**Product**
A rodless pneumatic linear slide: compressed air moves a guided table between two end positions.

**Who needs it**
Machine builders who transfer workpieces between stations. They need drive, guide and end stops as one unit that bolts on.

**Performance**
- Stroke 450 mm; each end position can be set at least 10 mm inward
- Working push at the table: 340 N at 0.5 MPa
- Payload up to 39 kg, horizontal, centred on the table's screw pattern
- Speed 100 to 1,000 mm/s. Full payload and full speed need not go together, but we must publish the permitted pairs
- Stops 15 kg from 500 mm/s without added parts
- Air 0.1 to 0.8 MPa; proof 1.2 MPa. It must leave either end at 0.1 MPa
- Leakage at most 0.5 litre a minute

**Size and mass**
- At most 850 mm long over the whole travel, 130 mm wide and 75 mm high
- At most 10 kg

**Must fit**
- Machine base: four M8 screws from below, 51 mm across by 714 mm along
- Workpiece plate: four M6 screws, 60 mm across by 80 mm along
- R 1/8 air fittings; both lines can be connected at either end
- Builders' own M14 x 1.5 shock absorbers at both ends
- End-position signals: 24 V PNP, three-pole M8 plugs

**Conditions**
- Indoor machines, continuous cycling, dust and fine chips
- Air filtered to 5 µm, not oiled
- The table may move freely when the air is off

**Volume and making**
- 3,000 a year
- We are a pneumatics maker with machining and moulding. Our die castings are porous in thick walls, and we cannot impregnate them

**Design reasoning**

**Loads from the brief**

The payload weighs 39 × 9.81 = 383 N. I allow 15% of the push for friction, so 340 N at the table asks for 400 N at the piston. A 25 mm bore gives 491 mm² × 0.5 MPa = 245 N, which is too little. A 32 mm bore gives 804 × 0.5 = 402 N, and 643 N at 0.8 MPa. I size the drive for the cushion's peak: 1.2 MPa on the whole piston, or 965 N.

**1. No rod, and a positive link**

A rod cylinder needs at least 450 mm of body and 450 mm of extended rod. That is 900 mm before its heads, against a limit of 850. A magnetic coupling through a closed tube would not leak, but it can slip under a shock. I choose a slit barrel and a solid link, and accept the sealing problem.

**2. The rail lies beside the bore**

A ball block stands 28 mm above its rail seat. On top of the 47 mm barrel it would reach 75 mm before any table is added. On a ledge beside the bore, the block's top is at 54 mm and the table's at 68 mm.

The price is an offset of 55 mm between push and rail.
- Yaw: 965 N × 55 mm = 53 N m. Over blocks 74 mm apart, that is 717 N sideways on each.
- Roll: the load's centre is 42 mm from the rail, so 383 N × 42 mm = 16 N m.
- Pitch: the push reaches the table 15 mm below its top. Stopping a load whose centre is 25 mm above the top with 965 N gives 965 N × 40 mm = 39 N m, and a taller load gives more.

I buy a size 20 rail with two recirculating ball blocks. Its supplier must confirm these moments.

**3. A barrel that may spread**

The barrel is extruded 6063-T6 with a 5 mm slit, and air tries to open it. At 0.8 MPa the side force is 25.6 N per mm of length, acting 20.5 mm from the middle of the 9 mm bottom wall. Bending and tension there come to about 42 MPa, or 53 MPa across the end screw's hole. The alloy yields at 160 MPa or more.

The barrel rests on its head covers and clears the base by 1 mm. As a beam between the mounting screws, with about 420,000 mm⁴, it sags 383 × 714³ / (48 × 70,000 × 420,000) = 0.10 mm. A slit section also twists more than a closed one, and that needs a test.

**4. Two strips close the slit**

A polyurethane belt seals from inside and a steel band keeps dust out. One strip cannot do both well: the seal must be soft, and the cover must resist chips.

- The belt's shoulders bear under the slit. Its thin lips lie on flats, so they can slide as the barrel spreads.
- The 0.15 mm band is held down by magnet strips. It rises over a roller in curves of 75 mm radius, so its bending stress is 190,000 × 0.15 / 150 = 190 MPa, which is low for hard 301 strip.
- Belt and band part by 13 mm each way inside the carriage, which leaves room for the link between them.
- Strap plates nip the band's ends. Pegs hold the belt without stretching it.

**5. The link pushes but does not guide**

A yoke between two pistons rises through the slit on a 4 mm neck, with 0.5 mm clear on each side. Bolted straight to the table, it would pinch the slit whenever rail and bore were out of line. A loose steel coupler therefore sits between two lugs and a pocket in the table. It floats 0.3 mm each way in the pocket and has 0.5 mm above it.

The push acts 27 mm above the bore's axis. Two wear rings 148 mm apart take the tilt: 965 × 27 / 148 = 176 N each.

Air always presses a piston against the yoke's shoulder, so the spring pins carry only drag and inertia.

**6. Stopping the load**

A hollow boss on each head cover enters a floating seal in the piston over the last 19 mm. The trapped air leaves past a needle. On the return stroke the seal lifts and lets air round it, so the piston need not start on the boss's small area alone.

I estimate that each cushion takes 3 J. With 1.5 kg of moving parts, the limits are about 39 kg at 380 mm/s, 15 kg at 600 and 4.5 kg at 1,000.

M8 x 1 bolts set the end positions and strike steel stoppers that bear directly on the table. Each bolt moves in by 12 mm. Four M5 screws clamp each holder: at 3 kN each and a friction of 0.15 they hold 1.8 kN against 643 N of steady push. The knock on the bolt comes on top and is to be tested. An M14 x 1.5 seat beside each bolt holds a bought shock absorber with 11 mm of stroke, which builders can swap for their own. Where an end is set inward, the shortened cushion alone copes only up to 200 mm/s.
- Energy: 15 kg at 500 mm/s brings 2.1 J, and the push at 0.8 MPa adds 643 N × 10 mm = 6.4 J. I ask for at least 14 J a stop. The supplier must confirm that, and the stops per minute.
- Force: the permitted pairs bring up to 3 J, and 3 + 6.4 = 9.4 J over 10 mm is 940 N on average. The peak is higher; the supplier must state it, and it must stay below the holder's 1.8 kN.
- Setting: the absorber is screwed in as far as its bolt and keeps 1 mm of stroke in hand, so the bolt sets the end. Two of the holder's screws are meant to pinch its slit seat. As drawn, the slit ends 6 mm short of the holder's side, so that grip isn't shown: the slit must run out there, or the web's give be worked out.

**7. Air and signals at either end**

Two 5 mm passages run the length of the barrel and link ports in both head covers. Unused ports are plugged. At 1 m/s the air in the 4 mm drilling to the bore moves at 804 / 12.6 = 64 m/s.

The yoke carries a magnet on each side, and the one facing the barrel's side groove works two bought switches there. Their leads lie in the groove and the barrel's recess and do not move with the table.

**Making 3,000 a year**

- Barrel and table: extruded, because rail ledge, slots and passages then cost no cutting. Slit, seats and bore are machined afterwards.
- Head covers: milled from 6061-T6. They hold pressure, and our thick castings are porous.
- Yoke: die cast A380. It works in the vented space between the piston seals, so pores do no harm. Sockets and lugs are machined.
- Pistons, needles, stop bolts and spacers: turned. Coupler and stop holders: milled.
- Cushion bosses, belt clamps, wear rings, roller, separators and pressers: moulded acetal, which slides well. End covers: moulded PBT-GF30. These shapes need draft and a gate clear of working faces.
- Seals and band scrapers: moulded nitrile. Belt and side scrapers: extruded polyurethane.
- Head plates: stamped. Dust band: cut to length from strip. Holder nuts: sawn from flat bar and tapped. Stoppers: cold headed.
- Bought: rail and blocks, shock absorbers, magnets, switches, O-rings, plugs, pins and screws.

**Assembly and service**

1. Fit magnet strips, dowels and holder nuts to the barrel. Slide in the rail with its square nuts, then run on the blocks.
2. Thread the greased belt through the yoke, and pin the pistons on under it. Draw all of it into the barrel.
3. Fit out the head covers, prove them at 1.2 MPa and screw them on.
4. Place coupler, roller, belt clamps and band. Lower the table and screw it to the blocks.
5. Add end covers, head plates, stop units and switches. Test for leaks.

Needles and stop bolts are set from outside. So are the shock absorbers, once the two holder screws beside them are loosened. The end covers come off with two screws each for new scrapers. A new belt means drawing out the piston.

**Check against the brief**

- Stroke 450 mm, set inward 12 mm at each end where 10 is asked: met. With a bolt screwed in, the cushion is shortened and its limit is 200 mm/s; above that the shock absorber must be screwed in as far as the bolt.
- Push 340 N: the piston gives 402 N; friction to be tested.
- Payload 39 kg: to be tested, with the guide's moment rating to be confirmed.
- 100 to 1,000 mm/s: to be tested, also with a line piped from the opposite end. The permitted pairs above need the same test before we publish them.
- 15 kg from 500 mm/s: 0.5 × 16.5 × 0.5² = 2.1 J against an estimated 3 J; to be tested with the bolts and the shock absorbers backed off. Where an end is set inward, the cushion alone would miss this above 200 mm/s. There the shock absorber takes 2.1 + 6.4 = 8.5 J against at least 14 J; to be tested with each end set 12 mm inward.
- 0.1 MPa start: 80 N at the piston; to be tested, also that it presses in the shock absorber's spring at the other end.
- 0.8 MPa working and 1.2 MPa proof: the barrel's worst stress scales to 80 MPa at proof; every cover is proved, and the whole slide is to be tested.
- Leakage: to be tested. The slit is the weak spot, so every slide is checked to 0.3 litre a minute.
- Length 733 mm over the head plates' tabs, limit 850: met.
- Width 112 mm over the sensor plugs, 126 mm with the shipping cap, limit 130: met.
- Height 68 mm, limit 75: met.
- Mass 8.5 kg, limit 10: met.
- M8 pattern 51 × 714 mm, M6 pattern 60 × 80 mm, R 1/8 fittings at both ends, M14 x 1.5 seats, M8 plugs: met, except that the seats' grip on the shock absorbers is still to be shown.
- Dust, unoiled air and continuous cycling: band, scrapers and grease are provided; life to be tested.
- 3,000 a year: the processes suit it; not costed.

design.py (build123d, millimetres) builds the pieces and their assembly, and ends with product, the parts list, where each made piece names the folder of its shop programs. Its other words: bodies: what moves as one, the first standing still; joins: how the copies of a body hold; joints: a tree, each at 0 in the pose drawn; flexible: thin and springy; stops: copies that meet at the end of a range; couples: gears, screws, belts and cables; cables: drawn only; order: each copy with the way it comes from, and how far; show: about six seconds of the product at work; stands: false if it is held, hung or bolted down; mounted: what a wall, door or bench holds; set: formed after fitting; bends: pressed aside as the other moves; in_place: wound, tied or threaded where it sits; carries: the load of its use; yearly: how many are made in a year; spec: the ratings, loads, sizes and flows of such a product; drives: what moves each axis; tools: tool points with their payload. Part 1 of 2:

FILE: design.py
"""Rodless pneumatic slide with a ball rail: bore 32, stroke 450.

x runs across from the bore to the ports, y along the barrel from its middle, z up from the mounting face.
"""
import math

from build123d import *


stroke = 450
table_y = 224
draft, core_draft, cast_stock = 1, 1.5, 0.5

# Threads: major diameter, pitch
M2, M3, M4, M5, M6, M8 = (2, 0.4), (3, 0.5), (4, 0.7), (5, 0.8), (6, 1), (8, 1.25)
M5_fine, M8_fine, M14_fine = (5, 0.5), (8, 1), (14, 1.5)
Rp1_8, Rp1_16 = (9.728, 0.907), (7.723, 0.907)
pipe_drills = {Rp1_8: 8.6, Rp1_16: 6.6}  # their tap drills to DIN 336
M3_clear, M5_clear, M5_cbore = 3.4, 5.5, 9.5
tap_room = 2.5  # drilled beyond a blind thread

# Barrel
barrel_length, barrel_w = 656, 64
barrel_bottom, barrel_top = 1, 47
barrel_end = barrel_length / 2
bore_d, bore_z = 32, 26  # sized to H9 after slitting
slit_w = 5
strip_x, strip_w, strip_h = 5.8, 3, 1.5  # magnet strips
strip_groove_w, strip_groove_depth = 3.3, 1.7
nut_slot_x, slot_mouth = 23, 5.4
slot_w, nut_slot_lip, nut_slot_depth, screw_room_depth = 8.6, 2, 7.7, 11.7
recess_x, recess_z0, recess_z1 = 25, 9, 30
groove_x, groove_w, groove_mouth, groove_lip = 21.5, 4.4, 3.2, 1  # switch groove
entry_length, entry_r, entry_x = 24, 20, 23.8  # where the groove's lips are cut away to let the switches in
ledge_x, ledge_top = -73, 27.5
relief_w, relief_depth = 4.5, 2
support_h, support_depth = 6, 4  # groove for side supports
sole_xs, sole_w, sole_depth = (-52, -18, 18), 14, 0.8  # reliefs in the underside
passage_x, passage_z, passage_d = 20, 14, 5
cover_screws = [(-13.5, 42), (13.5, 42), (0, 5.5)]
cover_screw_length, cover_screw_tap = 35, 12.5
bore_lead_in = 0.6
dowel_x, dowel_z, dowel_d, dowel_length, dowel_depth = -26.5, 6, 4, 12, 7  # clocks each head cover
dowel_grip, dowel_play, dowel_lead_in = 0.02, 0.03, 0.4  # pressed into the barrel, sliding in the cover

# Size 20 ball rail and blocks
rail_x, rail_z = -55, 26
rail_w, rail_h, rail_length = 20, 15.5, 596
rail_pitch, rail_screws, rail_cbore_depth, rail_edge = 60, 10, 8.5, 0.4
rail_ys = [(k - (rail_screws - 1) / 2) * rail_pitch for k in range(rail_screws)]
rail_slot_lip, rail_slot_depth = 3.5, 10
square_nut_af, square_nut_h = 8, 4  # DIN 557 M5
nut_room_h, flare_r, flare_out = square_nut_h + 0.5, 7, 4.5  # the nuts' slot and its flared mouths
nut_room_z = rail_z - rail_slot_lip - nut_room_h
block_w, block_h, block_gap, block_length, block_cap = 42, 28, 6, 47, 9
block_holes, block_pitch = 32, 74
block_screw_x, block_screw_z, block_screw_length, block_screw_tap, block_cbore_depth = 15, 12, 10, 6, 3.3

# Seal belt, in heights above the bore's axis
lip_angle, lip_wedge, lip_edge = 22, 12, 0.05  # the lips' seats leave the bore so far from the top, at so shallow an angle; a lip's thickness at its edge
lip_spring = 0.25  # by which each lip's edge is drawn into its seat, so that it lies shut before the air comes
shoulder_x, shoulder_lean, shoulder_play, belt_shoulder_z = 4.45, 0.3, 0.15, 17
belt_valley_w, belt_valley_z, belt_rib_z = 2.6, 18.6, 20
bead, bead_h, slit_play = 0.2, 1, 0.1  # on each rib, drawn into the wall of the slit, which the rest of the belt clears
belt_tail, anchor_y, anchor_d = 9.7, 4, 2.5  # the belt's end in each head cover, and the hole by which it hangs
belt_length = barrel_length + 2 * belt_tail

# Dust band; band and belt part over two S curves inside the carriage
band_w, band_length = 16, 692
band_t = 0.15
wave_r, wave_angle = 75, 24
wave_half = 2 * wave_r * math.sin(math.radians(wave_angle))
wave_lift = 2 * wave_r * (1 - math.cos(math.radians(wave_angle)))
wave_extra = 4 * wave_r * math.radians(wave_angle) - 2 * wave_half
band_span, band_top = band_length - wave_extra, barrel_top + band_t
anchor_pitch = barrel_length + 2 * anchor_y + wave_extra  # between the holes of the straight belt: its whole path, so that it hangs without stretch

# Head cover, in lengths from the barrel's end
cover_length, cover_h, cover_corner, cover_edge = 37, 49, 2, 0.4
spigot_d, spigot_length = 31.9, 6
gasket_groove_d, gasket_groove_w, gasket_y = 29, 2.6, -2.9
mount_x, mount_y, mount_d, mount_cbore, mount_cbore_depth = 25.5, 29, 6.8, 11, 6.5
mount_tap_depth = 16
port_y, port_zs = 18, (18, 33.5)
port_depth, port_tap_depth = 10, 7.5
sole_port_depth, sole_port_tap_depth = 8.5, 7
riser_d, link_d, link_angle = 5.5, 4, 22
face_ring_d, face_ring_depth = 8.6, 1.15
needle_x, needle_y, needle_well_d, needle_well_depth = 22, 9, 9, 3.5
cover_cbore_d, cover_cbore_depth = needle_well_d, 12
needle_seat_z = {True: 29, False: 23.5}  # far and near cover
needle_bore_d, needle_seat_d, needle_chamber_d = 7, 3, 4.5
needle_bore_z, needle_tap_z = 38.5, 32  # both run on past the shut needle, so that only its cone seats, and lie clear of the upper port
needle_thread_z, needle_collar_z, needle_groove_z = (33.5, 38.5), 40, (41.3, 43.3)
needle_top, needle_nose_d, needle_groove_d, needle_socket = 47, 4.4, 4.6, 2
cone_d, cone_z = (2.5, 3.5), (-1.5, 2.25)  # the needle's point, from its seat
needle_lift, needle_lead_in = 1, 8
needle_drop = (needle_seat_d - cone_d[0]) / (cone_d[1] - cone_d[0]) * (cone_z[1] - cone_z[0]) + cone_z[0]
ball_d, ball_depth = 5, 5.3
bleed_d, bleed_ball_d, bleed_ball_depth, bleed_rise = 2.5, 3, 3.3, 2
throttle_d, throttle_x, cushion_port_d = 3, 11, 4  # the cushion's way to its needle; their crossing is deburred through the wider port
cushion_port_depth = spigot_length + needle_y + throttle_d / 2 + 0.5
ball_grip = 0.03
boss_d, boss_reach, boss_tip_d, boss_bore, boss_foot_bore = 11.8, 26, 9.8, 6.8, 7.5
boss_seat_d, boss_seat_depth, boss_seat_lead_in = 14, 7.5, 0.4
boss_shoulder, boss_step_d, boss_step = 2.5, 11.6, 2.2
boss_nose, boss_nose_angle, boss_recess_d = 1.5, 20, 11.8  # the foot's lead-in for its O-ring, and its recess in the seat's floor
boss_foot = boss_seat_depth + boss_nose
wire_d, wire_depth, wire_groove_d, wire_groove_w = 1, 1.85, 15, 1.1  # DIN 7993 B14 snap ring
throat_depth = 12  # the boss's bore, carried on into the cover
pocket_w, pocket_length, anchor_depth = 12.6, 10, 3.5  # for the belt's end and its clamp
saddle_cut = 3.2  # the arched slot that clears this pocket's corners for the belt's lips
band_bed_length, anvil_end, bed_corner = 19, 15, 2.5  # the milled bed on which the band's end is nipped
rib_room_w, rib_room_length, rib_room_z = 7, 32, 46
joint_slot_x, joint_slot_w, joint_slot_zs, joint_slot_depth = 28.4, 3.2, (3, 28), 4.4  # in the joint face, open to the barrel's recess

# Head plate
plate_w, plate_t, plate_length, plate_gap = 23, 0.91, 36.7, 0.2
plate_screw_x, plate_screw_y = 7, 22
plate_tap_depth = 5.5
rib_y, rib_length, rib_w, rib_depth, rib_blend = 20.5, 19.4, 3.8, 0.8, 0.5
plate_z = band_top + rib_depth
plate_draw, heel_y = 0.15, 33  # the plate lies on the band and on a heel, and stands so far clear at its screws
plate_bed_z = plate_z - plate_draw
tab_w, tab_drop = 15, 6  # depth of the tab

# Stop units
holder_length, holder_h, holder_screw_pitch, holder_cbore_depth = 25, 20, 14, 6
holder_y = barrel_end - holder_length / 2
holder_relief_w, holder_relief_h, holder_edge = 18, 0.8, 0.4
stop_x, absorber_x, stop_z = 10, -11, 57.5
holder_slit_w, holder_slit_x = 1.2, -26
stop_bolt_length, stop_tip_d, stop_tip_length, stop_edge, stop_range = 33, 6.4, 2.5, 0.5, 12
stop_crown = 0.15
stop_socket_af, stop_socket_depth = 4, 4
absorber_length, absorber_stroke, absorber_rod_d = 67, 11, 5
absorber_spare = 1  # stroke left in the shock absorber when the bolt stops the table
lock_nut_af, lock_nut_h = 13, 4
holder_nut_length, holder_nut_w, holder_nut_h, holder_screw_length = 23, 8, 5, 25

# Table
table_length, table_x0, table_x1, table_top = 140, -78, 32, 68
table_bottom, table_block_z = 49, rail_z + block_h  # seat of the blocks
pad_w, pad_h, pad_flank = 30, 1, 60
work_xs, work_pitch = (-43, 17), 80
work_tap_depth, table_cbore_z = 13, 61.8
notch_x, notch_length = -31.7, 6
table_end = table_length / 2 - notch_length
channel_w, channel_z, vault_r, vault_z, vault_fillet = 18, 52, 100, 62.5, 3.2
wiper_x, wiper_t, wiper_head_w, wiper_head_h, wiper_roof_z = 28.5, 1.6, 3.2, 1.6, 52.4  # side scrapers
wiper_lip_t, wiper_lip_x, wiper_play = 0.8, 1.6, 0.25
lip_press = 0.3  # by which every scraper's lip is drawn into what it wipes

# Table end cover and what it traps
end_cover_w, end_cover_t, end_cover_z0, end_cover_z1 = 63, 5.7, 48, 67.5
end_screw_x, end_screw_z, end_screw_tap = 24.5, 58, 10.5
end_cbore_d, end_cbore_depth, end_wall, end_core_depth = 8.2, 2.6, 1.8, 3
visor_w, visor_h, visor_reach = 18, 2, 1.8
spacer_d, spacer_bore = 6, 4.2
stopper_x, stopper_d, stopper_flange_d, stopper_flange_t = 10.5, 8, 10, 1.5
tee_stem_w, tee_head_w, tee_z0, tee_z1, tee_t = 17, 22, 50, 51.8, 1.5  # scraper and presser
tee_play, scraper_squeeze, scraper_lip_t, scraper_lip_z = 0.1, 0.2, 0.5, 49.3
shoe_length, shoe_z0, shoe_z1 = 5, band_top + 0.3, 49.8
gate_room = 0.6  # by which the presser's ears are shorter than the scraper's, to clear its gate

# Yoke, coupler and roller, in lengths from the carriage's middle
yoke_d, yoke_half, yoke_core_d, socket_d, socket_depth = 30, 40, 21.4, 22, 13
neck_w, neck_half, belt_way_w = 4, 20, 13
flange_w, flange_z0, flange_z1, lug_top = 16, 48, 51, 56
peg_hole_d, peg_length, peg_z = 4.5, 6, 52
peg_pin_d, peg_pin_y, peg_pin_length = 2, 17, 14
magnet_d, magnet_length, magnet_x, magnet_play = 3, 10, 13.8, 0.1  # rods that lie along the barrel
socket_lead_in = 0.5
pin_d, pin_y, pin_length = 4, 33.5, 28
coupler_w, coupler_length, coupler_h, coupler_r, coupler_hole = 40, 20, 6.4, 4.5, 14
coupler_play, coupler_float, coupler_pocket_z = 0.12, 0.3, 57.9
saddle_w, saddle_depth = flange_w + 1, 1.5  # by which the coupler sits astride the yoke
coupler_edge, drive_lead_in = 0.7, 1  # chamfers of the coupler, and of the lugs and the pocket that take it
roller_d, roller_w, roller_pin_d, roller_pin_length = 8, 10, 3, 40
roller_z = barrel_top + wave_lift - roller_d / 2
separator_t, separator_tip, separator_pad_w, separator_pad_t = 2, 42, 12, 1.8

# Piston, in lengths from the carriage's middle
piston_end, piston_land_d, piston_land_y = 96.5, 31, 65
wear_y, wear_w, wear_groove_d, wear_d, wear_gap = 68, 12, 29, 31.8, 1.5
wear_ramp, wear_ramp_h = 2, 0.5  # each edge starts below the piston's land and eases the belt into its seat
seal_y, seal_groove_w, seal_groove_d, seal_w = 85, 6, 24, 5.3
cushion_bore_d, cushion_bore_depth, cushion_mouth_d = 13.5, 27.5, 15.5
cushion_y, cushion_groove_w, cushion_groove_d, cushion_seal_w = 89.5, 5, 18, 4.5
bypass_gap, bypass_notches, bypass_w, bypass_depth = 0.4, 6, 2.5, 1.2  # the return air's way round the cushion seal and through its rim
ramp_z, ramp_angle = 6.3, 15  # where the belt dives into the yoke

# Switches and port cap
switch_length, switch_out, jack_y, jack_length = 22, 2, -5, 4
connector_ys, connector_d, connector_length, lead_d = (-246, -292), 9, 32, 2.6
cap_reach, cap_rim_d, cap_tab_length, cap_tab_w, cap_tab_angle = 4.5, 14, 11, 3, -20

LOW = (Align.CENTER, Align.CENTER, Align.MIN)
HIGH = (Align.CENTER, Align.CENTER, Align.MAX)
ON_BASE = (Align.CENTER, Align.MIN)
X, Y, Z = Vector(1, 0, 0), Vector(0, 1, 0), Vector(0, 0, 1)
ENDS = (1, -1)


def across(y):
    """The plane of a cross-section at y: x to the right, z up; it faces -y."""
    return Plane.XZ.offset(-y)


def window(a0, a1, b0, b1, mode=Mode.ADD, radius=0):
    """A rectangle between two pairs of edges, in the open sketch."""
    with Locations(((a0 + a1) / 2, (b0 + b1) / 2)):
        if radius:
            RectangleRounded(abs(a1 - a0), abs(b1 - b0), radius, mode=mode)
        else:
            Rectangle(abs(a1 - a0), abs(b1 - b0), mode=mode)


def turned(outline, at=(0, 0, 0), along=Z):
    """A solid of revolution from (radius, length) corners."""
    plane = Plane(at, z_dir=along)
    corners = [plane.from_local_coords((r, 0, z)) for r, z in outline]
    return Solid.revolve(Face(Wire.make_polygon(corners)), 360, Axis(at, along))


def drill(at, along, d, depth, point=118):
    """A hole in the open part, at full diameter to its depth; point 180 gives a flat floor."""
    tip = d / 2 / math.tan(math.radians(point / 2)) if point < 180 else 0
    add(turned([(0, -0.5), (d / 2, -0.5), (d / 2, depth), (0, depth + tip)], at, along), mode=Mode.SUBTRACT)


def tap_drill(thread):
    return pipe_drills.get(thread, round(thread[0] - thread[1] + 1e-6, 1))


def tapped(at, along, thread, depth, drilled):
    drill(at, along, tap_drill(thread), drilled)
    drill(at, along, thread[0], depth, 180)


def countersink(at, along, d, depth):
    """A lead-in of 45 degrees at the mouth of a hole in the open part."""
    add(turned([(0, 0), (d / 2 + depth, 0), (d / 2, depth), (0, depth)], at, along), mode=Mode.SUBTRACT)


def hex_socket(z, af, depth):
    """A hexagon socket sunk into the open part from the height z."""
    corners = [(af / math.sqrt(3) * math.cos(k * math.pi / 3), af / math.sqrt(3) * math.sin(k * math.pi / 3), z) for k in range(6)]
    add(Solid.extrude(Face(Wire.make_polygon(corners)), -Z * depth), mode=Mode.SUBTRACT)


def wave_height(s):
    """How far band and belt have left the barrel, s from the carriage's middle."""
    if s < wave_half / 2:
        return wave_lift - wave_r + math.sqrt(wave_r**2 - s**2)
    return wave_r - math.sqrt(wave_r**2 - max(wave_half - s, 0) ** 2)


def wave_path(span, z, way):
    """The run of the band (way 1) or the belt (way -1) through the carriage."""
    def at(s):
        return (table_y + s, z + way * wave_height(abs(s)))
    with BuildLine(Plane.YZ) as path:
        Line((-span / 2, z), at(-wave_half))
        for shares in ((-1, -0.75, -0.5), (-0.5, 0, 0.5), (0.5, 0.75, 1)):
            ThreePointArc(*[at(share * wave_half) for share in shares])
        Line(at(wave_half), (span / 2, z))
    return path.wire()


# ---------------------------------------------------------------- fixed link

def lip_seat(run):
    """A point of the flat on which a lip lies, run from where it leaves the bore: (x, height above the bore's axis)."""
    turn, slope = math.radians(lip_angle), math.radians(lip_angle + lip_wedge)
    return (bore_d / 2 * math.sin(turn) - run * math.cos(slope), bore_d / 2 * math.cos(turn) + run * math.sin(slope))


def shoulder(play):
    """From the root of a lip up to the step under the slit, and along it."""
    x = shoulder_x + play
    root = lip_seat((lip_seat(0)[0] - x) / math.cos(math.radians(lip_angle + lip_wedge)))
    return [root, (x - shoulder_lean, belt_shoulder_z), (slit_w / 2 - slit_play, belt_shoulder_z)]


def about_bore(half):
    """A symmetric outline in the open sketch, from its right half."""
    with Locations((0, bore_z)):
        Polygon(*half, *[(-x, z) for x, z in reversed(half)], align=None)


def belt_section():
    """Two lips that feather out, shoulders that take the pressure, and two ribs whose beads grip the slit.
    The lips are drawn free, swung up about their roots; their seats spring them back until they carry on the bore's circle."""
    root, edge = Vector(shoulder(0)[0]), Vector(lip_seat(lip_edge / math.tan(math.radians(lip_wedge))))
    under_root, under_edge = [Vector(point.X, math.sqrt((bore_d / 2) ** 2 - point.X**2)) for point in (root, edge)]
    swing = math.degrees(math.asin(lip_spring / (edge - root).length))
    lip = [under_root, *[root + (point - root).rotate(Axis.Z, swing) for point in (under_edge, edge)]]
    beads = [(slit_w / 2 - slit_play, belt_rib_z - bead_h), (slit_w / 2 + bead, belt_rib_z - bead_h / 2), (slit_w / 2 - slit_play, belt_rib_z)]
    with BuildSketch() as section:
        about_bore([(root.X, 0), *[(point.X, point.Y) for point in lip], *shoulder(0), *beads])
        with Locations((0, bore_z)):
            Circle(bore_d / 2, mode=Mode.SUBTRACT)
        window(-belt_valley_w / 2, belt_valley_w / 2, bore_z + belt_valley_z, barrel_top, Mode.SUBTRACT)
    return section.sketch


def belt_seat():
    """No wall meets a lip's edge: a belt that is wide or narrow, or a barrel that spreads, only slides the lips along their flats."""
    with BuildSketch() as seat:
        about_bore([(slit_w / 2, 0), lip_seat(0), *shoulder(shoulder_play)])
    return seat.sketch


def barrel_section(seat_stock=0, bridge=0, bore_stock=0):
    """The extrusion; before it is milled and sized, the rail's seat and the bore carry stock and a bridge closes the slit."""
    side, seat = barrel_w / 2, belt_seat()
    with BuildSketch() as section:
        window(-side, side, barrel_bottom, barrel_top)
        window(ledge_x, -side, barrel_bottom, ledge_top)
        window(recess_x, side, recess_z0, recess_z1, Mode.SUBTRACT)
        window(ledge_x, ledge_x + support_depth, recess_z0, recess_z0 + support_h, Mode.SUBTRACT)
        fillet(section.vertices(), 0.8)
        for x in sole_xs:
            with Locations((x, barrel_bottom)):
                Trapezoid(sole_w, sole_depth, 30, align=ON_BASE, mode=Mode.SUBTRACT)
        with Locations((0, bore_z)):
            Circle(bore_d / 2 - bore_stock, mode=Mode.SUBTRACT)
        add(seat, mode=Mode.SUBTRACT)
        window(-slit_w / 2, slit_w / 2, bore_z, barrel_top, Mode.SUBTRACT)
        if bridge:
            window(-slit_w / 2, slit_w / 2, barrel_top - bridge, barrel_top)
        for way in (-1, 1):
            x = way * strip_x
            window(x - strip_groove_w / 2, x + strip_groove_w / 2, barrel_top - strip_groove_depth, barrel_top, Mode.SUBTRACT)
            x = way * nut_slot_x
            window(x - slot_mouth / 2, x + slot_mouth / 2, barrel_top - screw_room_depth, barrel_top, Mode.SUBTRACT)
            window(x - slot_w / 2, x + slot_w / 2, barrel_top - nut_slot_depth, barrel_top - nut_slot_lip, Mode.SUBTRACT, 0.25)
            with Locations((way * passage_x, passage_z)):
                Circle(passage_d / 2, mode=Mode.SUBTRACT)
        window(groove_x, recess_x - groove_lip, bore_z - groove_w / 2, bore_z + groove_w / 2, Mode.SUBTRACT)
        window(groove_x, recess_x, bore_z - groove_mouth / 2, bore_z + groove_mouth / 2, Mode.SUBTRACT)
        datum = rail_x - rail_w / 2 + seat_stock
        window(datum, rail_x + rail_w / 2 + 0.5, rail_z + seat_stock, ledge_top, Mode.SUBTRACT)
        window(rail_x - rail_w / 2, rail_x - rail_w / 2 + relief_w, rail_z - relief_depth, rail_z, Mode.SUBTRACT)
        window(datum, rail_x - rail_w / 2 + relief_w, rail_z, ledge_top, Mode.SUBTRACT)
        window(rail_x - slot_mouth / 2, rail_x + slot_mouth / 2, rail_z - rail_slot_depth, ledge_top, Mode.SUBTRACT)
        window(rail_x - slot_w / 2, rail_x + slot_w / 2, nut_room_z, nut_room_z + nut_room_h, Mode.SUBTRACT, 0.25)
    return section.sketch


def make_barrel():
    section = barrel_section()
    with BuildPart() as barrel:
        extrude(across(barrel_end) * section, barrel_length, dir=-Y)
        for way in (-1, 1):
            for x, z in cover_screws:
                tapped((x, way * barrel_end, z), -Y * way, M5, cover_screw_tap, cover_screw_tap + tap_room)
            countersink((0, way * barrel_end, bore_z), -Y * way, bore_d, bore_lead_in)
            drill((dowel_x, way * barrel_end, dowel_z), -Y * way, dowel_d - dowel_grip, dowel_depth)
            countersink((dowel_x, way * barrel_end, dowel_z), -Y * way, dowel_d - dowel_grip, dowel_lead_in)
            with Locations((rail_x, way * (barrel_end + flare_out), nut_room_z)):
                Cylinder(flare_r, nut_room_h, align=LOW, mode=Mode.SUBTRACT)
        with BuildSketch(Plane.XY.offset(bore_z)):
            with Locations((entry_x + entry_r, 0)):
                SlotCenterToCenter(entry_length, 2 * entry_r, rotation=90)
        extrude(amount=groove_w / 2, both=True, mode=Mode.SUBTRACT)
    return barrel.part


def make_seal_belt():
    """Polyurethane of 55 Shore D, extruded straight; it takes its dip as it is threaded through the yoke."""
    # The dip draws each end in by 1.8; the holes are drawn where they then lie, the idle tails beyond them at their cut length
    section, path = belt_section(), wave_path(belt_length, bore_z + belt_valley_z, -1)
    with BuildPart() as belt:
        sweep(across(-belt_length / 2) * section, path)
        with Locations(*[(0, way * (barrel_end + anchor_y), barrel_top) for way in ENDS]):
            Hole(anchor_d / 2)
    return belt.part


def make_dust_band():
    """A flat spring strip, drawn as it lies over the roller."""
    path = wave_path(band_span, barrel_top + band_t / 2, 1)
    with BuildPart() as band:
        with BuildSketch(across(-band_span / 2)):
            window(-band_w / 2, band_w / 2, barrel_top, band_top)
        sweep(path=path)
    return band.part


def cover_plan():
    with BuildSketch() as plan:
        window(-barrel_w / 2, barrel_w / 2, 0, cover_length)
        fillet(plan.vertices().group_by(Axis.Y)[-1], cover_corner)
    return plan.sketch


def saddle_ends():
    """The middles of the two round ends of the arched slot in the belt's pocket, as (x, height above the bore's axis)."""
    turn, r = math.asin(pocket_w / bore_d), (bore_d + saddle_cut) / 2
    return [(way * r * math.sin(turn), r * math.cos(turn)) for way in ENDS]


def belt_pocket():
    """The belt's end lies on a saddle that carries on the bore's circle."""
    right, left = saddle_ends()
    with BuildSketch() as pocket:
        window(-pocket_w / 2, pocket_w / 2, bore_d / 4, cover_h - bore_z)
        Circle((bore_d + saddle_cut) / 2, mode=Mode.SUBTRACT)
        with BuildLine(mode=Mode.PRIVATE):
            arch = ThreePointArc(right, (0, (bore_d + saddle_cut) / 2), left)
        SlotArc(arch, saddle_cut)
    return Pos(0, bore_z) * pocket.sketch


def cover_beds():
    """The milled floors under the head plate, as width, end and height: its heel, the relief at its screws, and the band's bed."""
    return [(plate_w + 0.4, cover_length + 5, plate_z), (plate_w + 0.4, heel_y, plate_bed_z), (band_w + 0.4, band_bed_length, barrel_top)]


def cover_ports():
    """Mouth and direction of the Rp 1/8 ports: two on the side, two on the end, one at the back."""
    return [*[((barrel_w / 2, port_y, z), -X) for z in port_zs], *[((0, cover_length, z), -Y) for z in port_zs], ((-barrel_w / 2, port_y, port_zs[1]), X)]


def cover_link(far):
    """The slanted drilling from the cushion boss to the cover's own line: start, direction, depth."""
    rise = math.radians(link_angle) * (1 if far else -1)
    along = Vector(0, math.cos(rise), math.sin(rise))
    depth = (port_y + spigot_length) / math.cos(rise)
    return Vector(0, port_y, port_zs[far]) - along * depth, along, depth


def head_cover(far):
    """Line A (lower ports, +x passage) feeds the near chamber, line B (upper ports, -x passage) the far one."""
    # A die casting of this outline is either too thick to freeze sound or too thin at its air ways; cut from a sawn extrusion, which has no pores
    plan, pocket, seat = cover_plan(), belt_pocket(), needle_seat_z[far]
    with BuildPart() as cover:
        extrude(plan, cover_h)
        chamfer(cover.edges().group_by(Axis.Z)[-1].filter_by_position(Axis.Y, 1, cover_length), cover_edge)
        extrude(across(0) * pocket, pocket_length, dir=Y, mode=Mode.SUBTRACT)
        with BuildSketch(across(0)):
            with Locations((joint_slot_x, sum(joint_slot_zs) / 2)):
                SlotOverall(joint_slot_zs[1] - joint_slot_zs[0], joint_slot_w, rotation=90)
        extrude(amount=joint_slot_depth, dir=Y, mode=Mode.SUBTRACT)
        # Spigot and gasket groove
        r, g, w = spigot_d / 2, gasket_groove_d / 2, gasket_groove_w / 2
        spigot = [(0, 0), (r, 0), (r, gasket_y + w), (g, gasket_y + w), (g, gasket_y - w), (r, gasket_y - w),
                  (r, 0.5 - spigot_length), (r - 0.5, -spigot_length), (0, -spigot_length)]
        add(turned(spigot, (0, 0, bore_z), Y))
        # Seat of the cushion boss, with the groove of its snap ring
        r, g, w = boss_seat_d / 2, wire_groove_d / 2, wire_groove_w / 2
        bore = [(0, 0), (r + boss_seat_lead_in, 0), (r, boss_seat_lead_in), (r, wire_depth - w), (g, wire_depth - w), (g, wire_depth + w),
                (r, wire_depth + w), (r, boss_seat_depth), (0, boss_seat_depth)]
        add(turned(bore, (0, -spigot_length, bore_z), Y), mode=Mode.SUBTRACT)
        drill((0, -spigot_length, bore_z), Y, boss_recess_d, boss_foot, 180)
        drill((0, -spigot_length, bore_z), Y, boss_bore, throat_depth)
        # The dowel's hole, the beds under the head plate, and the hole for the belt clamp's peg
        drill((dowel_x, 0, dowel_z), Y, dowel_d + dowel_play, dowel_depth)
        countersink((dowel_x, 0, dowel_z), Y, dowel_d + dowel_play, dowel_lead_in)
        for width, end, z in cover_beds():
            with BuildSketch(Plane.XY.offset(z)):
                window(-width / 2, width / 2, -5, end, radius=bed_corner)
            extrude(amount=cover_h - z, mode=Mode.SUBTRACT)
        with BuildSketch(Plane.XY.offset(rib_room_z)):
            window(-rib_room_w / 2, rib_room_w / 2, anvil_end, rib_room_length, radius=bed_corner)
        extrude(amount=cover_h - rib_room_z, mode=Mode.SUBTRACT)
        drill((0, anchor_y, bore_z + bore_d / 2), -Z, anchor_d, anchor_depth)
        link_at, link_along, link_depth = cover_link(far)
        drill(link_at, link_along, link_d, link_depth)
        for x, z in cover_screws:
            drill((x, 0, z), Y, M5_clear, cover_length)
            drill((x, cover_length, z), -Y, cover_cbore_d, cover_cbore_depth, 180)
        for way, z in zip((1, -1), port_zs):
            # Mounting holes: ISO 4762 M6 from above, M8 from below
            drill((way * mount_x, mount_y, cover_h), -Z, mount_d, cover_h)
            drill((way * mount_x, mount_y, cover_h), -Z, mount_cbore, mount_cbore_depth, 180)
            drill((way * mount_x, mount_y, 0), Z, M8[0], mount_tap_depth, 180)
            tapped((way * plate_screw_x, plate_screw_y, plate_bed_z), -Z, M3, plate_tap_depth, plate_tap_depth + 1.5)
            # The line's passage, its riser and its Rp 1/16 port underneath
            drill((way * passage_x, 0, passage_z), Y, passage_d, port_y)
            drill((way * passage_x, 0, passage_z), Y, face_ring_d, face_ring_depth, 180)
            drill((way * passage_x, port_y, 0), Z, riser_d, z)
            tapped((way * passage_x, port_y, 0), Z, Rp1_16, sole_port_tap_depth, sole_port_depth)
            drill((0, cover_length, z), -Y, passage_d, cover_length - port_y)
        for at, along in cover_ports():
            tapped(at, along, Rp1_8, port_tap_depth, port_depth)
            if along.X:
                drill(at, along, passage_d, abs(at[0]))
        # Cushion needle and its throttle passage; two small drillings are all the dead room that the cover adds to the cushion
        well = (needle_x, needle_y, cover_h)
        drill(well, -Z, needle_well_d, needle_well_depth, 180)
        drill(well, -Z, needle_lead_in, needle_well_depth)
        for d, z in ((needle_bore_d, needle_bore_z), (M5_fine[0], needle_tap_z), (needle_chamber_d, seat)):
            drill(well, -Z, d, cover_h - z, 180)
        drill(well, -Z, needle_seat_d, cover_h - (bore_z if far else passage_z))
        mouth = (barrel_w / 2, needle_y, bore_z)
        drill(mouth, -X, throttle_d, mouth[0] - throttle_x)
        drill(mouth, -X, ball_d - ball_grip, ball_depth)
        drill((throttle_x, -spigot_length, bore_z), Y, cushion_port_d, cushion_port_depth)
        if far:
            drill((needle_x, 0, seat + bleed_rise), Y, bleed_d, port_y)
            drill((needle_x, 0, seat + bleed_rise), Y, bleed_ball_d - ball_grip, bleed_ball_depth)
        else:
            mirror(about=Plane.XZ, mode=Mode.REPLACE)
    return cover.part


def make_head_cover_far():
    return head_cover(True)


def make_head_cover_near():
    return head_cover(False)


def make_cushion_boss():
    """Sits in the spigot, whose face lies at z = 0, and points into the bore along +z. Its gate lies on its tip, which touches nothing."""
    r, shank, step = boss_d / 2, boss_seat_d / 2 - 0.1, boss_step - boss_seat_depth
    taper = (boss_reach + boss_shoulder) * math.tan(math.radians(0.5))
    nose = boss_step_d / 2 - boss_nose * math.tan(math.radians(boss_nose_angle))
    with BuildPart() as boss:
        add(turned([(boss_foot_bore / 2, -boss_foot), (nose, -boss_foot), (boss_step_d / 2, -boss_seat_depth), (boss_step_d / 2, step), (shank - 0.04, step),
                    (shank, -boss_shoulder), (r, -boss_shoulder), (r - taper, boss_reach - 2), (boss_tip_d / 2, boss_reach),
                    (boss_bore / 2, boss_reach)]))
    return boss.part


def needle_outline(far):
    """(radius, height) corners from the tip up: cone, stem, thread, relief, sealing collar, nose. The collar ends just under the retaining ring."""
    r, major, nose, groove, stem = needle_bore_d / 2 - 0.05, M5_fine[0] / 2, needle_nose_d / 2, needle_groove_d / 2, cone_d[1] / 2
    seat = needle_seat_z[far]
    t0, t1, g0, g1, c0, c1 = [z - seat for z in (*needle_thread_z, *needle_groove_z, needle_collar_z, cover_h - needle_well_depth - needle_lift)]
    return [(cone_d[0] / 2, cone_z[0]), (stem, cone_z[1]), (stem, t0), (major - 0.5, t0), (major, t0 + 0.5), (major, t1), (major - 0.4, t1), (major - 0.4, c0),
            (r - 0.3, c0), (r, c0 + 0.3), (r, g0), (groove, g0), (groove, g1), (r, g1), (r, c1), (nose, c1), (nose, needle_top - seat)]


def cushion_needle(far):
    """Its seat lies at z = 0; drawn three quarters of a turn open."""
    top = needle_top - needle_seat_z[far]
    with BuildPart() as needle:
        add(turned([(0, cone_z[0]), *needle_outline(far), (0, top)]))
        drill((0, 0, top), -Z, needle_socket, needle_socket + 0.5)
        hex_socket(top, needle_socket, needle_socket)
    return needle.part


def make_cushion_needle_far():
    return cushion_needle(True)


def make_cushion_needle_near():
    return cushion_needle(False)


def make_belt_clamp():
    """It sits astride the belt's end, under the band; its peg passes through the belt into the cover, so the hold needs no squeeze. z = 0 is its top."""
    length, top = pocket_length - 0.6, barrel_top - bore_z
    tongue, valley, peg = belt_valley_w / 2 - 0.05, belt_valley_z - top, anchor_d / 2 - 0.05
    tip = bore_d / 2 - top - anchor_depth + 0.5
    with BuildPart() as clamp:
        with BuildSketch():
            Rectangle(pocket_w - 0.2, length)
        extrude(amount=top - belt_shoulder_z, dir=-Z, taper=draft)
        with BuildSketch(across(0)):
            for way in (-1, 1):
                window(way * tongue, way * (slit_w / 2 + bead + 0.1), -top, belt_rib_z - top + 0.1)
            window(-tongue, tongue, -top, valley)
        extrude(amount=length, both=True, mode=Mode.SUBTRACT)
        add(turned([(0, valley), (peg, valley), (peg - 0.05, tip + 1), (peg - 0.6, tip), (0, tip)], (0, anchor_y - pocket_length / 2, 0)))
    return clamp.part


def make_head_plate():
    """z = 0 is its underside. A strap clamp: the screws draw it down between its heel and its pressed rib, which nips the band on the cover's metal with about 300 N."""
    def rib(z):
        with BuildSketch(Plane.XY.offset(z)) as mouth:
            with Locations((0, rib_y)):
                SlotOverall(rib_length + 2 * rib_depth, rib_w + 2 * rib_depth, rotation=90)
        return extrude(mouth.sketch, rib_depth, dir=-Z, taper=45, mode=Mode.PRIVATE)
    below, above = rib(0), rib(plate_t)
    with BuildPart() as plate:
        with BuildSketch():
            window(-plate_w / 2, plate_w / 2, plate_gap, plate_length)
            with Locations((-plate_screw_x, plate_screw_y), (plate_screw_x, plate_screw_y)):
                Circle(M3_clear / 2, mode=Mode.SUBTRACT)
        extrude(amount=plate_t)
        add(below)
        add(above, mode=Mode.SUBTRACT)
        rims = plate.edges(Select.LAST).filter_by(Plane.XY).filter_by_position(Axis.X, -rib_w, rib_w)
        fillet(rims, rib_blend)
        with BuildSketch(Plane.YZ):
            with Locations((plate_length, -plate_t)):
                Circle(2 * plate_t)
                Circle(plate_t, mode=Mode.SUBTRACT)
                Rectangle(2 * plate_t, 2 * plate_t, align=Align.MIN, mode=Mode.INTERSECT)
            window(plate_length + plate_t, plate_length + 2 * plate_t, -tab_drop, -plate_t)
        extrude(amount=tab_w / 2, both=True)
    return plate.part


def holder_screws():
    return [(x * nut_slot_x, y * holder_screw_pitch / 2) for x in (-1, 1) for y in (-1, 1)]


def make_stop_holder():
    with BuildPart() as holder:
        with BuildSketch(across(0)):
            window(-barrel_w / 2, barrel_w / 2, barrel_top, barrel_top + holder_h)
            window(-holder_relief_w / 2, holder_relief_w / 2, barrel_top, barrel_top + holder_relief_h, Mode.SUBTRACT)
            window(holder_slit_x, absorber_x, stop_z - holder_slit_w / 2, stop_z + holder_slit_w / 2, Mode.SUBTRACT)
            for x, size in ((absorber_x, M14_fine), (stop_x, M8_fine)):  # M14 x 1.5 is the seat of a shock absorber
                with Locations((x, stop_z)):
                    Circle(size[0] / 2, mode=Mode.SUBTRACT)
        extrude(amount=holder_length / 2, both=True)
        chamfer(holder.faces().sort_by(Axis.Z)[-1].edges(), holder_edge)
        with Locations(Plane.XY.offset(barrel_top + holder_h)):
            with Locations(*holder_screws()):
                CounterBoreHole(M5_clear / 2, M5_cbore / 2, holder_cbore_depth)
    return holder.part


def make_holder_nut():
    with BuildPart() as nut:
        Box(holder_nut_w, holder_nut_length, holder_nut_h, align=HIGH)
        with GridLocations(1, holder_screw_pitch, 1, 2):
            Hole(M5[0] / 2)
    return nut.part


def make_stop_bolt():
    """Its crowned tip lies at z = 0, its socket toward -z."""
    r, tip = M8_fine[0] / 2, stop_tip_d / 2
    with BuildPart() as bolt:
        with BuildSketch(Plane.XZ):
            with BuildLine():
                TangentArc((0, 0), (tip - stop_edge, -stop_crown), tangent=(1, 0))
                Polyline((tip - stop_edge, -stop_crown), (tip, -stop_crown - stop_edge), (tip, -stop_tip_length), (r, tip - r - stop_tip_length),
                         (r, 0.7 - stop_bolt_length), (r - 0.7, -stop_bolt_length), (0, -stop_bolt_length), (0, 0))
            make_face()
        revolve(axis=Axis.Z)
        drill((0, 0, -stop_bolt_length), Z, stop_socket_af, stop_socket_depth + 1)
        hex_socket(stop_socket_depth - stop_bolt_length, stop_socket_af, stop_socket_depth)
    return bolt.part


# ---------------------------------------------------------------- moving link

def table_section(seat_stock=0):
    """The extrusion; seat_stock is what the blocks' seat and the pads carry before they are milled."""
    datum = rail_x + block_w / 2
    with BuildSketch() as section:
        window(table_x0, table_x1, table_bottom, table_top - pad_h)
        window(table_x0, datum - seat_stock, table_bottom, table_block_z - seat_stock, Mode.SUBTRACT)
        window(-channel_w / 2, channel_w / 2, table_bottom, channel_z, Mode.SUBTRACT)
        for x in work_xs:
            with Locations((x, table_top - pad_h)):
                Trapezoid(pad_w, pad_h + seat_stock, pad_flank, align=ON_BASE)
        for x in (-wiper_x, wiper_x):
            for half, floor in ((wiper_t / 2, table_bottom), (wiper_head_w / 2, wiper_roof_z - wiper_head_h - wiper_play)):
                window(x - half - wiper_play, x + half + wiper_play, floor, wiper_roof_z, Mode.SUBTRACT)
    return section.sketch


def table_screws():
    return [(rail_x + x * block_holes / 2, (k * block_pitch + y * block_holes) / 2) for x in (-1, 1) for k in (-1, 1) for y in (-1, 1)]


def work_holes():
    return [(x, y * work_pitch / 2) for x in work_xs for y in (-1, 1)]


def make_table():
    section = table_section()
    with BuildPart() as table:
        extrude(across(0) * section, table_length / 2, both=True)
        with BuildSketch():
            for way in (-1, 1):
                window(notch_x, table_x1, way * table_end, way * table_length / 2)
        extrude(amount=table_top, mode=Mode.SUBTRACT)
        with BuildSketch(across(0)):
            window(-channel_w / 2, channel_w / 2, vault_z - 25, vault_z, radius=vault_fillet)
        revolve(axis=Axis((0, 0, vault_z - vault_r), X), mode=Mode.SUBTRACT)
        pocket = (coupler_w + 2 * coupler_float, coupler_length + coupler_play)
        with BuildSketch():
            RectangleRounded(*pocket, coupler_r)
        extrude(amount=coupler_pocket_z, mode=Mode.SUBTRACT)
        with BuildSketch(Plane.XY.offset(table_bottom)):
            RectangleRounded(*[size + 2 * drive_lead_in for size in pocket], coupler_r + drive_lead_in)
        extrude(amount=drive_lead_in, taper=45, mode=Mode.SUBTRACT)
        with Locations(Plane.XY.offset(table_top)):
            with Locations(*table_screws()):
                CounterBoreHole(M5_clear / 2, M5_cbore / 2, table_top - table_cbore_z)
        for x, y in work_holes():  # M6 on 80 x 60
            tapped((x, y, table_top), -Z, M6, work_tap_depth, work_tap_depth + tap_room)
        for way in (-1, 1):
            for x in (-end_screw_x, end_screw_x):
                tapped((x, way * table_end, end_screw_z), -Y * way, M4, end_screw_tap, end_screw_tap + tap_room)
    return table.part


def tee(bottom, top, play=0, head_w=tee_head_w):
    """The outline by which scraper and presser hang in the end cover."""
    with BuildSketch() as outline:
        window(-tee_stem_w / 2 - play, tee_stem_w / 2 + play, bottom, top)
        window(-head_w / 2 - play, head_w / 2 + play, tee_z0, top)
    return outline.sketch


def end_cover_hollows():
    """What the mould's core forms, from the face that lies on the table."""
    with BuildSketch(across(0)) as coring:
        window(end_wall - end_cover_w / 2, end_cover_w / 2 - end_wall, end_cover_z0 + end_wall, end_cover_z1 - end_wall, radius=1)
        window(-tee_head_w / 2 - end_wall, tee_head_w / 2 + end_wall, end_cover_z0, tee_z1 + end_wall, Mode.SUBTRACT)
        with Locations((0, end_screw_z)):
            with GridLocations(2 * stopper_x, 1, 2, 1):
                Circle(stopper_flange_d / 2 + 1.3, mode=Mode.SUBTRACT)
            with GridLocations(2 * end_screw_x, 1, 2, 1):
                Circle(end_cbore_d / 2 + 1.4, mode=Mode.SUBTRACT)
    hollows = [extrude(coring.sketch, end_core_depth, dir=Y, mode=Mode.PRIVATE),
               extrude(across(0) * tee(end_cover_z0 - 1, tee_z1 + tee_play, tee_play), 2 * tee_t, dir=Y, mode=Mode.PRIVATE)]
    r, depth = stopper_flange_d / 2 + 0.1, stopper_flange_t + 0.2
    return hollows + [turned([(0, 0), (r, 0), (r, depth), (0, depth)], (x, 0, end_screw_z), Y) for x in (-stopper_x, stopper_x)]


def make_end_cover():
    """y = 0 lies on the table's end."""
    hollows = end_cover_hollows()
    with BuildPart() as cover:
        with BuildSketch(across(0)):
            window(-end_cover_w / 2, end_cover_w / 2, end_cover_z0, end_cover_z1, radius=0.6)
        extrude(amount=end_cover_t, dir=Y, taper=draft)
        with BuildSketch(Plane.XY.offset(end_cover_z0 + 0.2)):
            with Locations((0, end_cover_t)):
                Trapezoid(visor_w, visor_reach, 60, align=ON_BASE)
        extrude(amount=visor_h)
        add(hollows, mode=Mode.SUBTRACT)
        for way in (-1, 1):
            drill((way * stopper_x, 0, end_screw_z), Y, stopper_d + 0.2, end_cover_t)
            drill((way * end_screw_x, 0, end_screw_z), Y, spacer_d + 0.2, end_cover_t)
            drill((way * end_screw_x, end_cover_t, end_screw_z), -Y, end_cbore_d, end_cbore_depth, 180)
    return cover.part


def make_spacer():
    with BuildPart() as spacer:
        Cylinder(spacer_d / 2, end_cover_t - end_cbore_depth, align=LOW)
        Hole(spacer_bore / 2)
    return spacer.part


def make_stopper():
    with BuildPart() as stopper:
        Cylinder(stopper_flange_d / 2, stopper_flange_t, align=LOW)
        Cylinder(stopper_d / 2, notch_length, align=LOW)
        chamfer(stopper.edges().sort_by(Axis.Z)[-1], 0.4)
    return stopper.part


def make_band_presser():
    """y = 0 lies on the table's end; the shoe reaches in under the table. Its stem centres it, and its gate lies on the free end of an ear."""
    flange = tee(shoe_z0, tee_z1, head_w=tee_head_w - 2 * gate_room)
    with BuildPart() as presser:
        extrude(across(0) * flange, tee_t, dir=Y)
        with BuildSketch(across(0)):
            window(-tee_stem_w / 2, tee_stem_w / 2, shoe_z0, shoe_z1)
        extrude(amount=shoe_length, taper=draft)
        chamfer(presser.edges().filter_by(Axis.X).group_by(Axis.Y)[0].sort_by(Axis.Z)[0], 0.8)
    return presser.part


def make_band_scraper():
    """Its head is squeezed in the end cover's pocket, so it cannot rise; its blade thins to a lip, which is drawn into the band."""
    edge = band_top - lip_press
    blade = tee(edge, tee_z1 + tee_play + scraper_squeeze)
    with BuildPart() as scraper:
        extrude(across(0) * blade, tee_t, dir=Y)
        with BuildSketch(Plane.YZ):
            Polygon((0, edge), (tee_t - scraper_lip_t, edge), (0, scraper_lip_z), align=None)
        extrude(amount=tee_head_w, both=True, mode=Mode.SUBTRACT)
    return scraper.part


def side_scraper_section():
    """The head bears on the roof of its groove; the lip leans outward and is drawn into the barrel's top."""
    stem, edge = wiper_t / 2, barrel_top - lip_press
    with BuildSketch() as section:
        window(-wiper_head_w / 2, wiper_head_w / 2, wiper_roof_z - wiper_head_h, wiper_roof_z)
        window(-stem, stem, table_bottom, wiper_roof_z)
        Polygon((-stem, table_bottom), (wiper_lip_x - wiper_lip_t, edge), (wiper_lip_x, edge), (wiper_lip_t - stem, table_bottom), align=None)
    return section.sketch


def make_side_scraper():
    section = side_scraper_section()
    with BuildPart() as scraper:
        extrude(across(0) * section, table_end - 0.2, both=True)
    return scraper.part


def yoke_body():
    """The outside of the yoke as cast, parted on x = 0."""
    with BuildPart() as body:
        with Locations(Plane((0, 0, bore_z), z_dir=Y)):
            Cylinder(yoke_d / 2, 2 * (yoke_half + cast_stock))
        with BuildSketch(Plane.YZ):
            window(-neck_half, neck_half, bore_z, flange_z1)
        extrude(amount=neck_w / 2, both=True)
        with BuildSketch(Plane.YZ):
            window(-neck_half, neck_half, flange_z0, lug_top)
            gap = coupler_length / 2 - cast_stock
            window(-gap, gap, flange_z1 + cast_stock, lug_top, Mode.SUBTRACT)
        extrude(amount=flange_w / 2, both=True, taper=draft)
        fillet(body.edges().filter_by(Axis.Y).filter_by_position(Axis.X, -neck_w, neck_w).filter_by_position(Axis.Z, bore_z + 5, bore_z + yoke_d / 2), 0.8)
        with BuildSketch(across(0)):
            r = magnet_d / 2 + magnet_play
            for way in (-1, 1):
                with Locations((way * magnet_x, bore_z)):
                    Circle(r)
                    Trapezoid(2 * r, r, 90 + 2 * core_draft, rotation=-90 * way, align=ON_BASE)
        extrude(amount=magnet_length / 2 + 2 * magnet_play, both=True, mode=Mode.SUBTRACT)
    return body.part


def yoke_core(way):
    """The slide that forms one half of the belt's tunnel, and its way in from above."""
    end = yoke_half + cast_stock
    with BuildPart() as core:
        add(turned([(0, 0), (yoke_core_d / 2 - end * math.tan(math.radians(draft)), 0), (yoke_core_d / 2, end), (0, end)], (0, 0, bore_z), Y * way))
        with BuildSketch(across(way * end)):
            window(-belt_way_w / 2 - 0.4, belt_way_w / 2 + 0.4, bore_z, bore_z + yoke_d / 2 + 3)
        extrude(amount=end - neck_half, dir=-Y * way, taper=draft)
    return core.part


def make_yoke():
    body, cores = yoke_body(), [yoke_core(-1), yoke_core(1)]
    with BuildPart() as yoke:
        add(body)
        add(cores, mode=Mode.SUBTRACT)
        with BuildSketch(Plane.YZ):
            gap = (coupler_length + coupler_play) / 2
            window(-gap, gap, flange_z1, lug_top + 1)
            with Locations((0, lug_top)):
                Trapezoid(2 * (gap + drive_lead_in), drive_lead_in, 45, rotation=180, align=ON_BASE)
            for way in (-1, 1):
                window(way * yoke_half, way * (yoke_half + 1), 0, barrel_top)
        extrude(amount=yoke_d, both=True, mode=Mode.SUBTRACT)
        drill((0, yoke_half, bore_z), -Y, socket_d, 2 * yoke_half + 1, 180)
        r = socket_d / 2
        for way in (-1, 1):
            add(turned([(0, 0), (r + socket_lead_in, 0), (0, r + socket_lead_in)], (0, way * yoke_half, bore_z), -Y * way), mode=Mode.SUBTRACT)
            drill((0, way * neck_half, peg_z), -Y * way, peg_hole_d, peg_length + 0.5)
            drill((flange_w / 2, way * peg_pin_y, peg_z), -X, peg_pin_d, flange_w + 1)
            drill((yoke_d / 2, way * pin_y, bore_z), -X, pin_d, yoke_d)
    return yoke.part


def piston_outline():
    """(radius, length) corners of the outside, from the stub to the front."""
    stub, land, body, start = socket_d / 2 - 0.02, piston_land_d / 2, yoke_d / 2, yoke_half - socket_depth
    wear_end, seal_end = wear_y + wear_w + 0.2, seal_y + seal_groove_w
    return [(stub - 0.5, start), (stub, start + 0.5), (stub, yoke_half), (body, yoke_half), (body, piston_land_y), (land, piston_land_y + 1),
            (land, wear_y), (wear_groove_d / 2, wear_y), (wear_groove_d / 2, wear_end), (land, wear_end), (land, seal_y),
            (seal_groove_d / 2, seal_y), (seal_groove_d / 2, seal_end), (body, seal_end), (body, piston_end - 1.5), (body - 1.5, piston_end)]


def make_piston():
    """On the y axis, at its distance from the carriage's middle."""
    start, floor, groove_end = yoke_half - socket_depth, piston_end - cushion_bore_depth, cushion_y + cushion_groove_w
    mouth, groove, bore = cushion_mouth_d / 2, cushion_groove_d / 2, cushion_bore_d / 2
    inside = [(mouth + 0.5, piston_end), (mouth, piston_end - 0.5), (mouth, groove_end), (groove, groove_end), (groove, cushion_y),
              (bore, cushion_y), (bore, floor), (0, floor - bore / math.tan(math.radians(59))), (0, start)]
    with BuildPart() as piston:
        add(turned(piston_outline() + inside, along=Y))
        with Locations(Location((0, start, ramp_z), (ramp_angle, 0, 0))):
            Box(belt_way_w, 90, 20, align=LOW, mode=Mode.SUBTRACT)
        drill((socket_d / 2, pin_y, 0), -X, pin_d, socket_d)
    return piston.part

def make_wear_ring():
    """A split ring with a ramp at each edge, thickest in the middle, where its mould parts."""
    inner, outer, lean = wear_groove_d / 2, wear_d / 2, wear_w / 2 * math.tan(math.radians(0.6))
    with BuildPart() as ring:
        half = [(inner + lean, 0), (outer - wear_ramp_h, 0), (outer - lean, wear_ramp)]
        add(turned([(inner, wear_w / 2), *half, (outer, wear_w / 2), *[(r, wear_w - z) for r, z in reversed(half)]]))
        Box(wear_d, wear_gap, wear_w, align=(Align.MIN, Align.CENTER, Align.MIN), mode=Mode.SUBTRACT)
    return ring.part


def make_piston_seal():
    """A U-cup on its heel at z = 0, stretched into its groove; both lips are drawn into what they press."""
    inner, outer = seal_groove_d / 2 - 0.04, bore_d / 2
    with BuildPart() as seal:
        add(turned([(inner, 0), (outer - 0.4, 0), (outer - 0.4, 2.5), (outer + 0.4, seal_w - 0.5), (outer - 0.6, seal_w), (outer - 1.7, 2.6),
                    (inner + 1.5, 2.6), (inner + 0.7, seal_w), (inner - 0.3, seal_w - 0.3), (inner, 2.5)]))
    return seal.part


def make_cushion_seal():
    """A floating check valve of 80 Shore A, on its heel at z = 0. The trapped air shuts its lip on the boss and its heel on the groove's rear wall;
    the air of the return stroke lifts the heel, and passes round the outside and through the notches in the rim."""
    inner, outer, w = boss_d / 2, cushion_groove_d / 2 - bypass_gap, cushion_seal_w
    with BuildPart() as seal:
        add(turned([(inner + 0.5, 0), (outer, 0), (outer, w), (outer - 1.1, w), (outer - 1.1, 1.9), (inner + 1.1, 1.9),
                    (inner + 0.2, w - 1.1), (inner - 0.6, w - 1.6)]))
        with BuildSketch(Plane.XY.offset(w)):
            with PolarLocations(outer, bypass_notches):
                Rectangle(3, bypass_w)
        extrude(amount=-bypass_depth, mode=Mode.SUBTRACT)
    return seal.part


def make_belt_separator():
    """A blade that runs in the belt's valley, under a pad that lifts the band; its peg is pinned into the yoke's lug."""
    def curve(z, way, inset=0):
        root, turn, tip = neck_half + inset, wave_half / 2, separator_tip - inset
        return [(s, z + way * wave_height(s)) for s in (root, (root + turn) / 2, turn, (turn + tip) / 2, tip)]

    def between(upper, lower):
        with BuildSketch(Plane.YZ) as side:
            with BuildLine():
                for points in (upper, lower):
                    ThreePointArc(*points[:3])
                    ThreePointArc(*points[2:])
                Line(upper[0], lower[0])
                Line(upper[-1], lower[-1])
            make_face()
        return side.sketch
    under_band = barrel_top - 0.1
    pad = between(curve(under_band, 1), curve(under_band - separator_pad_t, 1))
    pad_edge = between(curve(under_band - 0.1, 1, 0.1), curve(under_band - separator_pad_t + 0.1, 1, 0.1))
    blade = between(curve(under_band - 1, 1), curve(bore_z + belt_valley_z + 0.1, -1))
    with BuildPart() as separator:
        extrude(blade, separator_t / 2, both=True)
        for way in (-1, 1):
            loft([pad, Pos(X=way * separator_pad_w / 2) * pad_edge])
        r = peg_hole_d / 2 - 0.1
        add(turned([(0, 0), (r, 0), (r, peg_length - 0.5), (r - 0.4, peg_length), (0, peg_length)], (0, neck_half, peg_z), -Y))
        drill((r, peg_pin_y, peg_z), -X, peg_pin_d + 0.4, peg_hole_d)
    return separator.part


def make_coupler():
    """Its saddle centres it on the yoke, to half a millimetre, until the table's pocket takes it."""
    sole = flange_z1 - saddle_depth
    with BuildPart() as coupler:
        with BuildSketch(Plane.XY.offset(sole)):
            RectangleRounded(coupler_w, coupler_length, coupler_r)
        extrude(amount=coupler_h + saddle_depth)
        chamfer(coupler.faces().sort_by(Axis.Z)[-1].edges(), coupler_edge)
        with Locations((0, 0, flange_z1 + coupler_h)):
            Hole(coupler_hole / 2)
        with BuildSketch(across(0)):
            window(-saddle_w / 2, saddle_w / 2, sole, flange_z1)
            with Locations((0, sole)):
                Trapezoid(saddle_w + 2 * coupler_edge, coupler_edge, 45, align=ON_BASE)
        extrude(amount=coupler_length, both=True, mode=Mode.SUBTRACT)
        with Locations((0, 0, roller_z - roller_pin_d / 2)):
            Box(coupler_w, roller_pin_d + coupler_play, coupler_h, align=LOW, mode=Mode.SUBTRACT)
    return coupler.part


def make_band_roller():
    with BuildPart() as roller:
        with BuildSketch():
            Circle(roller_d / 2)
        extrude(amount=roller_w / 2, both=True, taper=0.6)
        Hole(roller_pin_d / 2 + 0.1)
    return roller.part


# ---------------------------------------------------------------- bought parts

def rail_section():
    with BuildSketch() as section:
        half = [(rail_w / 2, 0), (rail_w / 2, 4), (rail_w / 2 - 2, 6), (rail_w / 2 - 2, 9), (rail_w / 2, 11), (rail_w / 2, rail_h)]
        Polygon(*half, *[(-x, z) for x, z in reversed(half)], align=None)
        for out, z, r in ((0.7, rail_h + 0.3, 1.9), (0.1, 9.2, 2)):  # ball tracks
            with Locations((-rail_w / 2 - out, z), (rail_w / 2 + out, z)):
                Circle(r, mode=Mode.SUBTRACT)
    return section.sketch


def make_rail():
    section = rail_section()
    with BuildPart() as rail:
        extrude(across(0) * section, rail_length / 2, both=True)
        with Locations(*[(0, y, rail_h) for y in rail_ys]):
            CounterBoreHole(3, M5_cbore / 2, rail_cbore_depth)
        for y in rail_ys:
            countersink((0, y, rail_h), -Z, M5_cbore, rail_edge)
        with BuildSketch(Plane.YZ):
            with Locations(*[(way * rail_length / 2, rail_h) for way in ENDS]):
                RegularPolygon(2 * rail_edge, 4)
        extrude(amount=rail_w, both=True, mode=Mode.SUBTRACT)
    return rail.part


def block_slice(width, top):
    room = offset(rail_section(), 0.04, kind=Kind.INTERSECTION, mode=Mode.PRIVATE)
    with BuildSketch() as section:
        window(-width / 2, width / 2, block_gap, top, radius=1)
        add(room, mode=Mode.SUBTRACT)
    return section.sketch


def block_holes_xy():
    return [(x * block_holes / 2, y * block_holes / 2) for x in (-1, 1) for y in (-1, 1)]


def block_screws(y):
    return [(x * block_screw_x, y, block_screw_z) for x in (-1, 1)]


def make_ball_block():
    section = block_slice(block_w, block_h)
    with BuildPart() as block:
        extrude(across(0) * section, block_length / 2, both=True)
        for x, y in block_holes_xy():
            drill((x, y, block_h), -Z, M5[0], 8, 180)
        for way in (-1, 1):
            for at in block_screws(way * block_length / 2):
                drill(at, -Y * way, M3[0], block_screw_tap, 180)
    return block.part


def make_block_cap():
    section = block_slice(block_w - 1, block_h - 1)
    with BuildPart() as cap:
        extrude(across(0) * section, block_cap, dir=Y)
        for at in block_screws(block_cap):
            drill(at, -Y, M3_clear, block_cap)
            drill(at, -Y, 6, block_cbore_depth, 180)
    return cap.part


def make_cap_screw(d, length, head_d, head_h, af):
    with BuildPart() as screw:
        add(turned([(0, -length), (d / 2 - 0.12 * d, -length), (d / 2, 0.12 * d - length), (d / 2, 0), (head_d / 2, 0),
                    (head_d / 2, 0.9 * head_h), (head_d / 2 - 0.08 * head_h, head_h), (0, head_h)]))
        hex_socket(head_h, af, max(0.55 * head_h, 1.2))
    return screw.part


def make_button_screw():
    with BuildPart() as screw:
        add(turned([(0, -12), (1.55, -12), (2, -11.5), (2, 0), (3.8, 0), (3.8, 0.35), (3.45, 0.9), (2.6, 1.7), (1.55, 2.2), (0, 2.2)]))
        hex_socket(2.2, 2.5, 1.3)
    return screw.part


def make_plug(d, length, af):
    """A socket plug or set screw; z = 0 is its top."""
    with BuildPart() as plug:
        Cylinder(d / 2, length, align=HIGH)
        chamfer(plug.edges().filter_by(GeomType.CIRCLE), d / 16)
        hex_socket(0, af, 0.55 * length)
    return plug.part


def make_nut(d, af, h, sides):
    with BuildPart() as nut:
        with BuildSketch():
            RegularPolygon(af / 2, sides, major_radius=False, rotation=45 * (sides == 4))
        extrude(amount=h)
        add(turned([(d / 2, 0), (af / 2, 0), (af, af / 3), (af, h), (d / 2, h)] if sides == 4 else
                   [(d / 2, 0), (af / 2, 0), (af / 2 + 1.2, 0.8), (af / 2 + 1.2, h - 0.8), (af / 2, h), (d / 2, h)]), mode=Mode.INTERSECT)
    return nut.part


def make_o_ring(bore, cord):
    with BuildPart() as ring:
        Torus((bore + cord) / 2, cord / 2)
    return ring.part


def make_ball(d):
    with BuildPart() as ball:
        Sphere(d / 2)
    return ball.part


def make_rod(d, length, edge):
    with BuildPart() as rod:
        Cylinder(d / 2, length, align=LOW)
        chamfer(rod.edges().filter_by(GeomType.CIRCLE), edge)
    return rod.part


def make_spring_pin(d, length):
    """ISO 8752, drawn as it sits in its hole."""
    with BuildPart() as pin:
        Cylinder(d / 2 + 0.02, length)
        chamfer(pin.edges().filter_by(GeomType.CIRCLE), d / 10)
        Hole(0.3 * d)
        Box(d, d / 8, length, align=(Align.MIN, Align.CENTER, Align.CENTER), mode=Mode.SUBTRACT)
    return pin.part


def make_shock_absorber():
    """Drawn with its rod pressed home, flush with its front at z = 0; let go, the rod stands out by its stroke."""
    r, rod = M14_fine[0] / 2, absorber_rod_d / 2
    with BuildPart() as absorber:
        add(turned([(0, -absorber_length), (r - 1, -absorber_length), (r, 1 - absorber_length), (r, -1), (r - 1, 0),
                    (rod + 1, 0), (rod + 1, -1), (rod, -1), (rod, 0), (0, 0)]))
        hex_socket(stop_socket_depth - absorber_length, stop_socket_af, stop_socket_depth)
    return absorber.part


def make_snap_ring():
    """DIN 7993 B14, drawn as it sits in its groove."""
    with BuildPart() as ring:
        Torus((wire_groove_d - wire_d) / 2, wire_d / 2)
        Box(wire_groove_d, 6, 2 * wire_d, align=(Align.MIN, Align.CENTER, Align.CENTER), mode=Mode.SUBTRACT)
    return ring.part
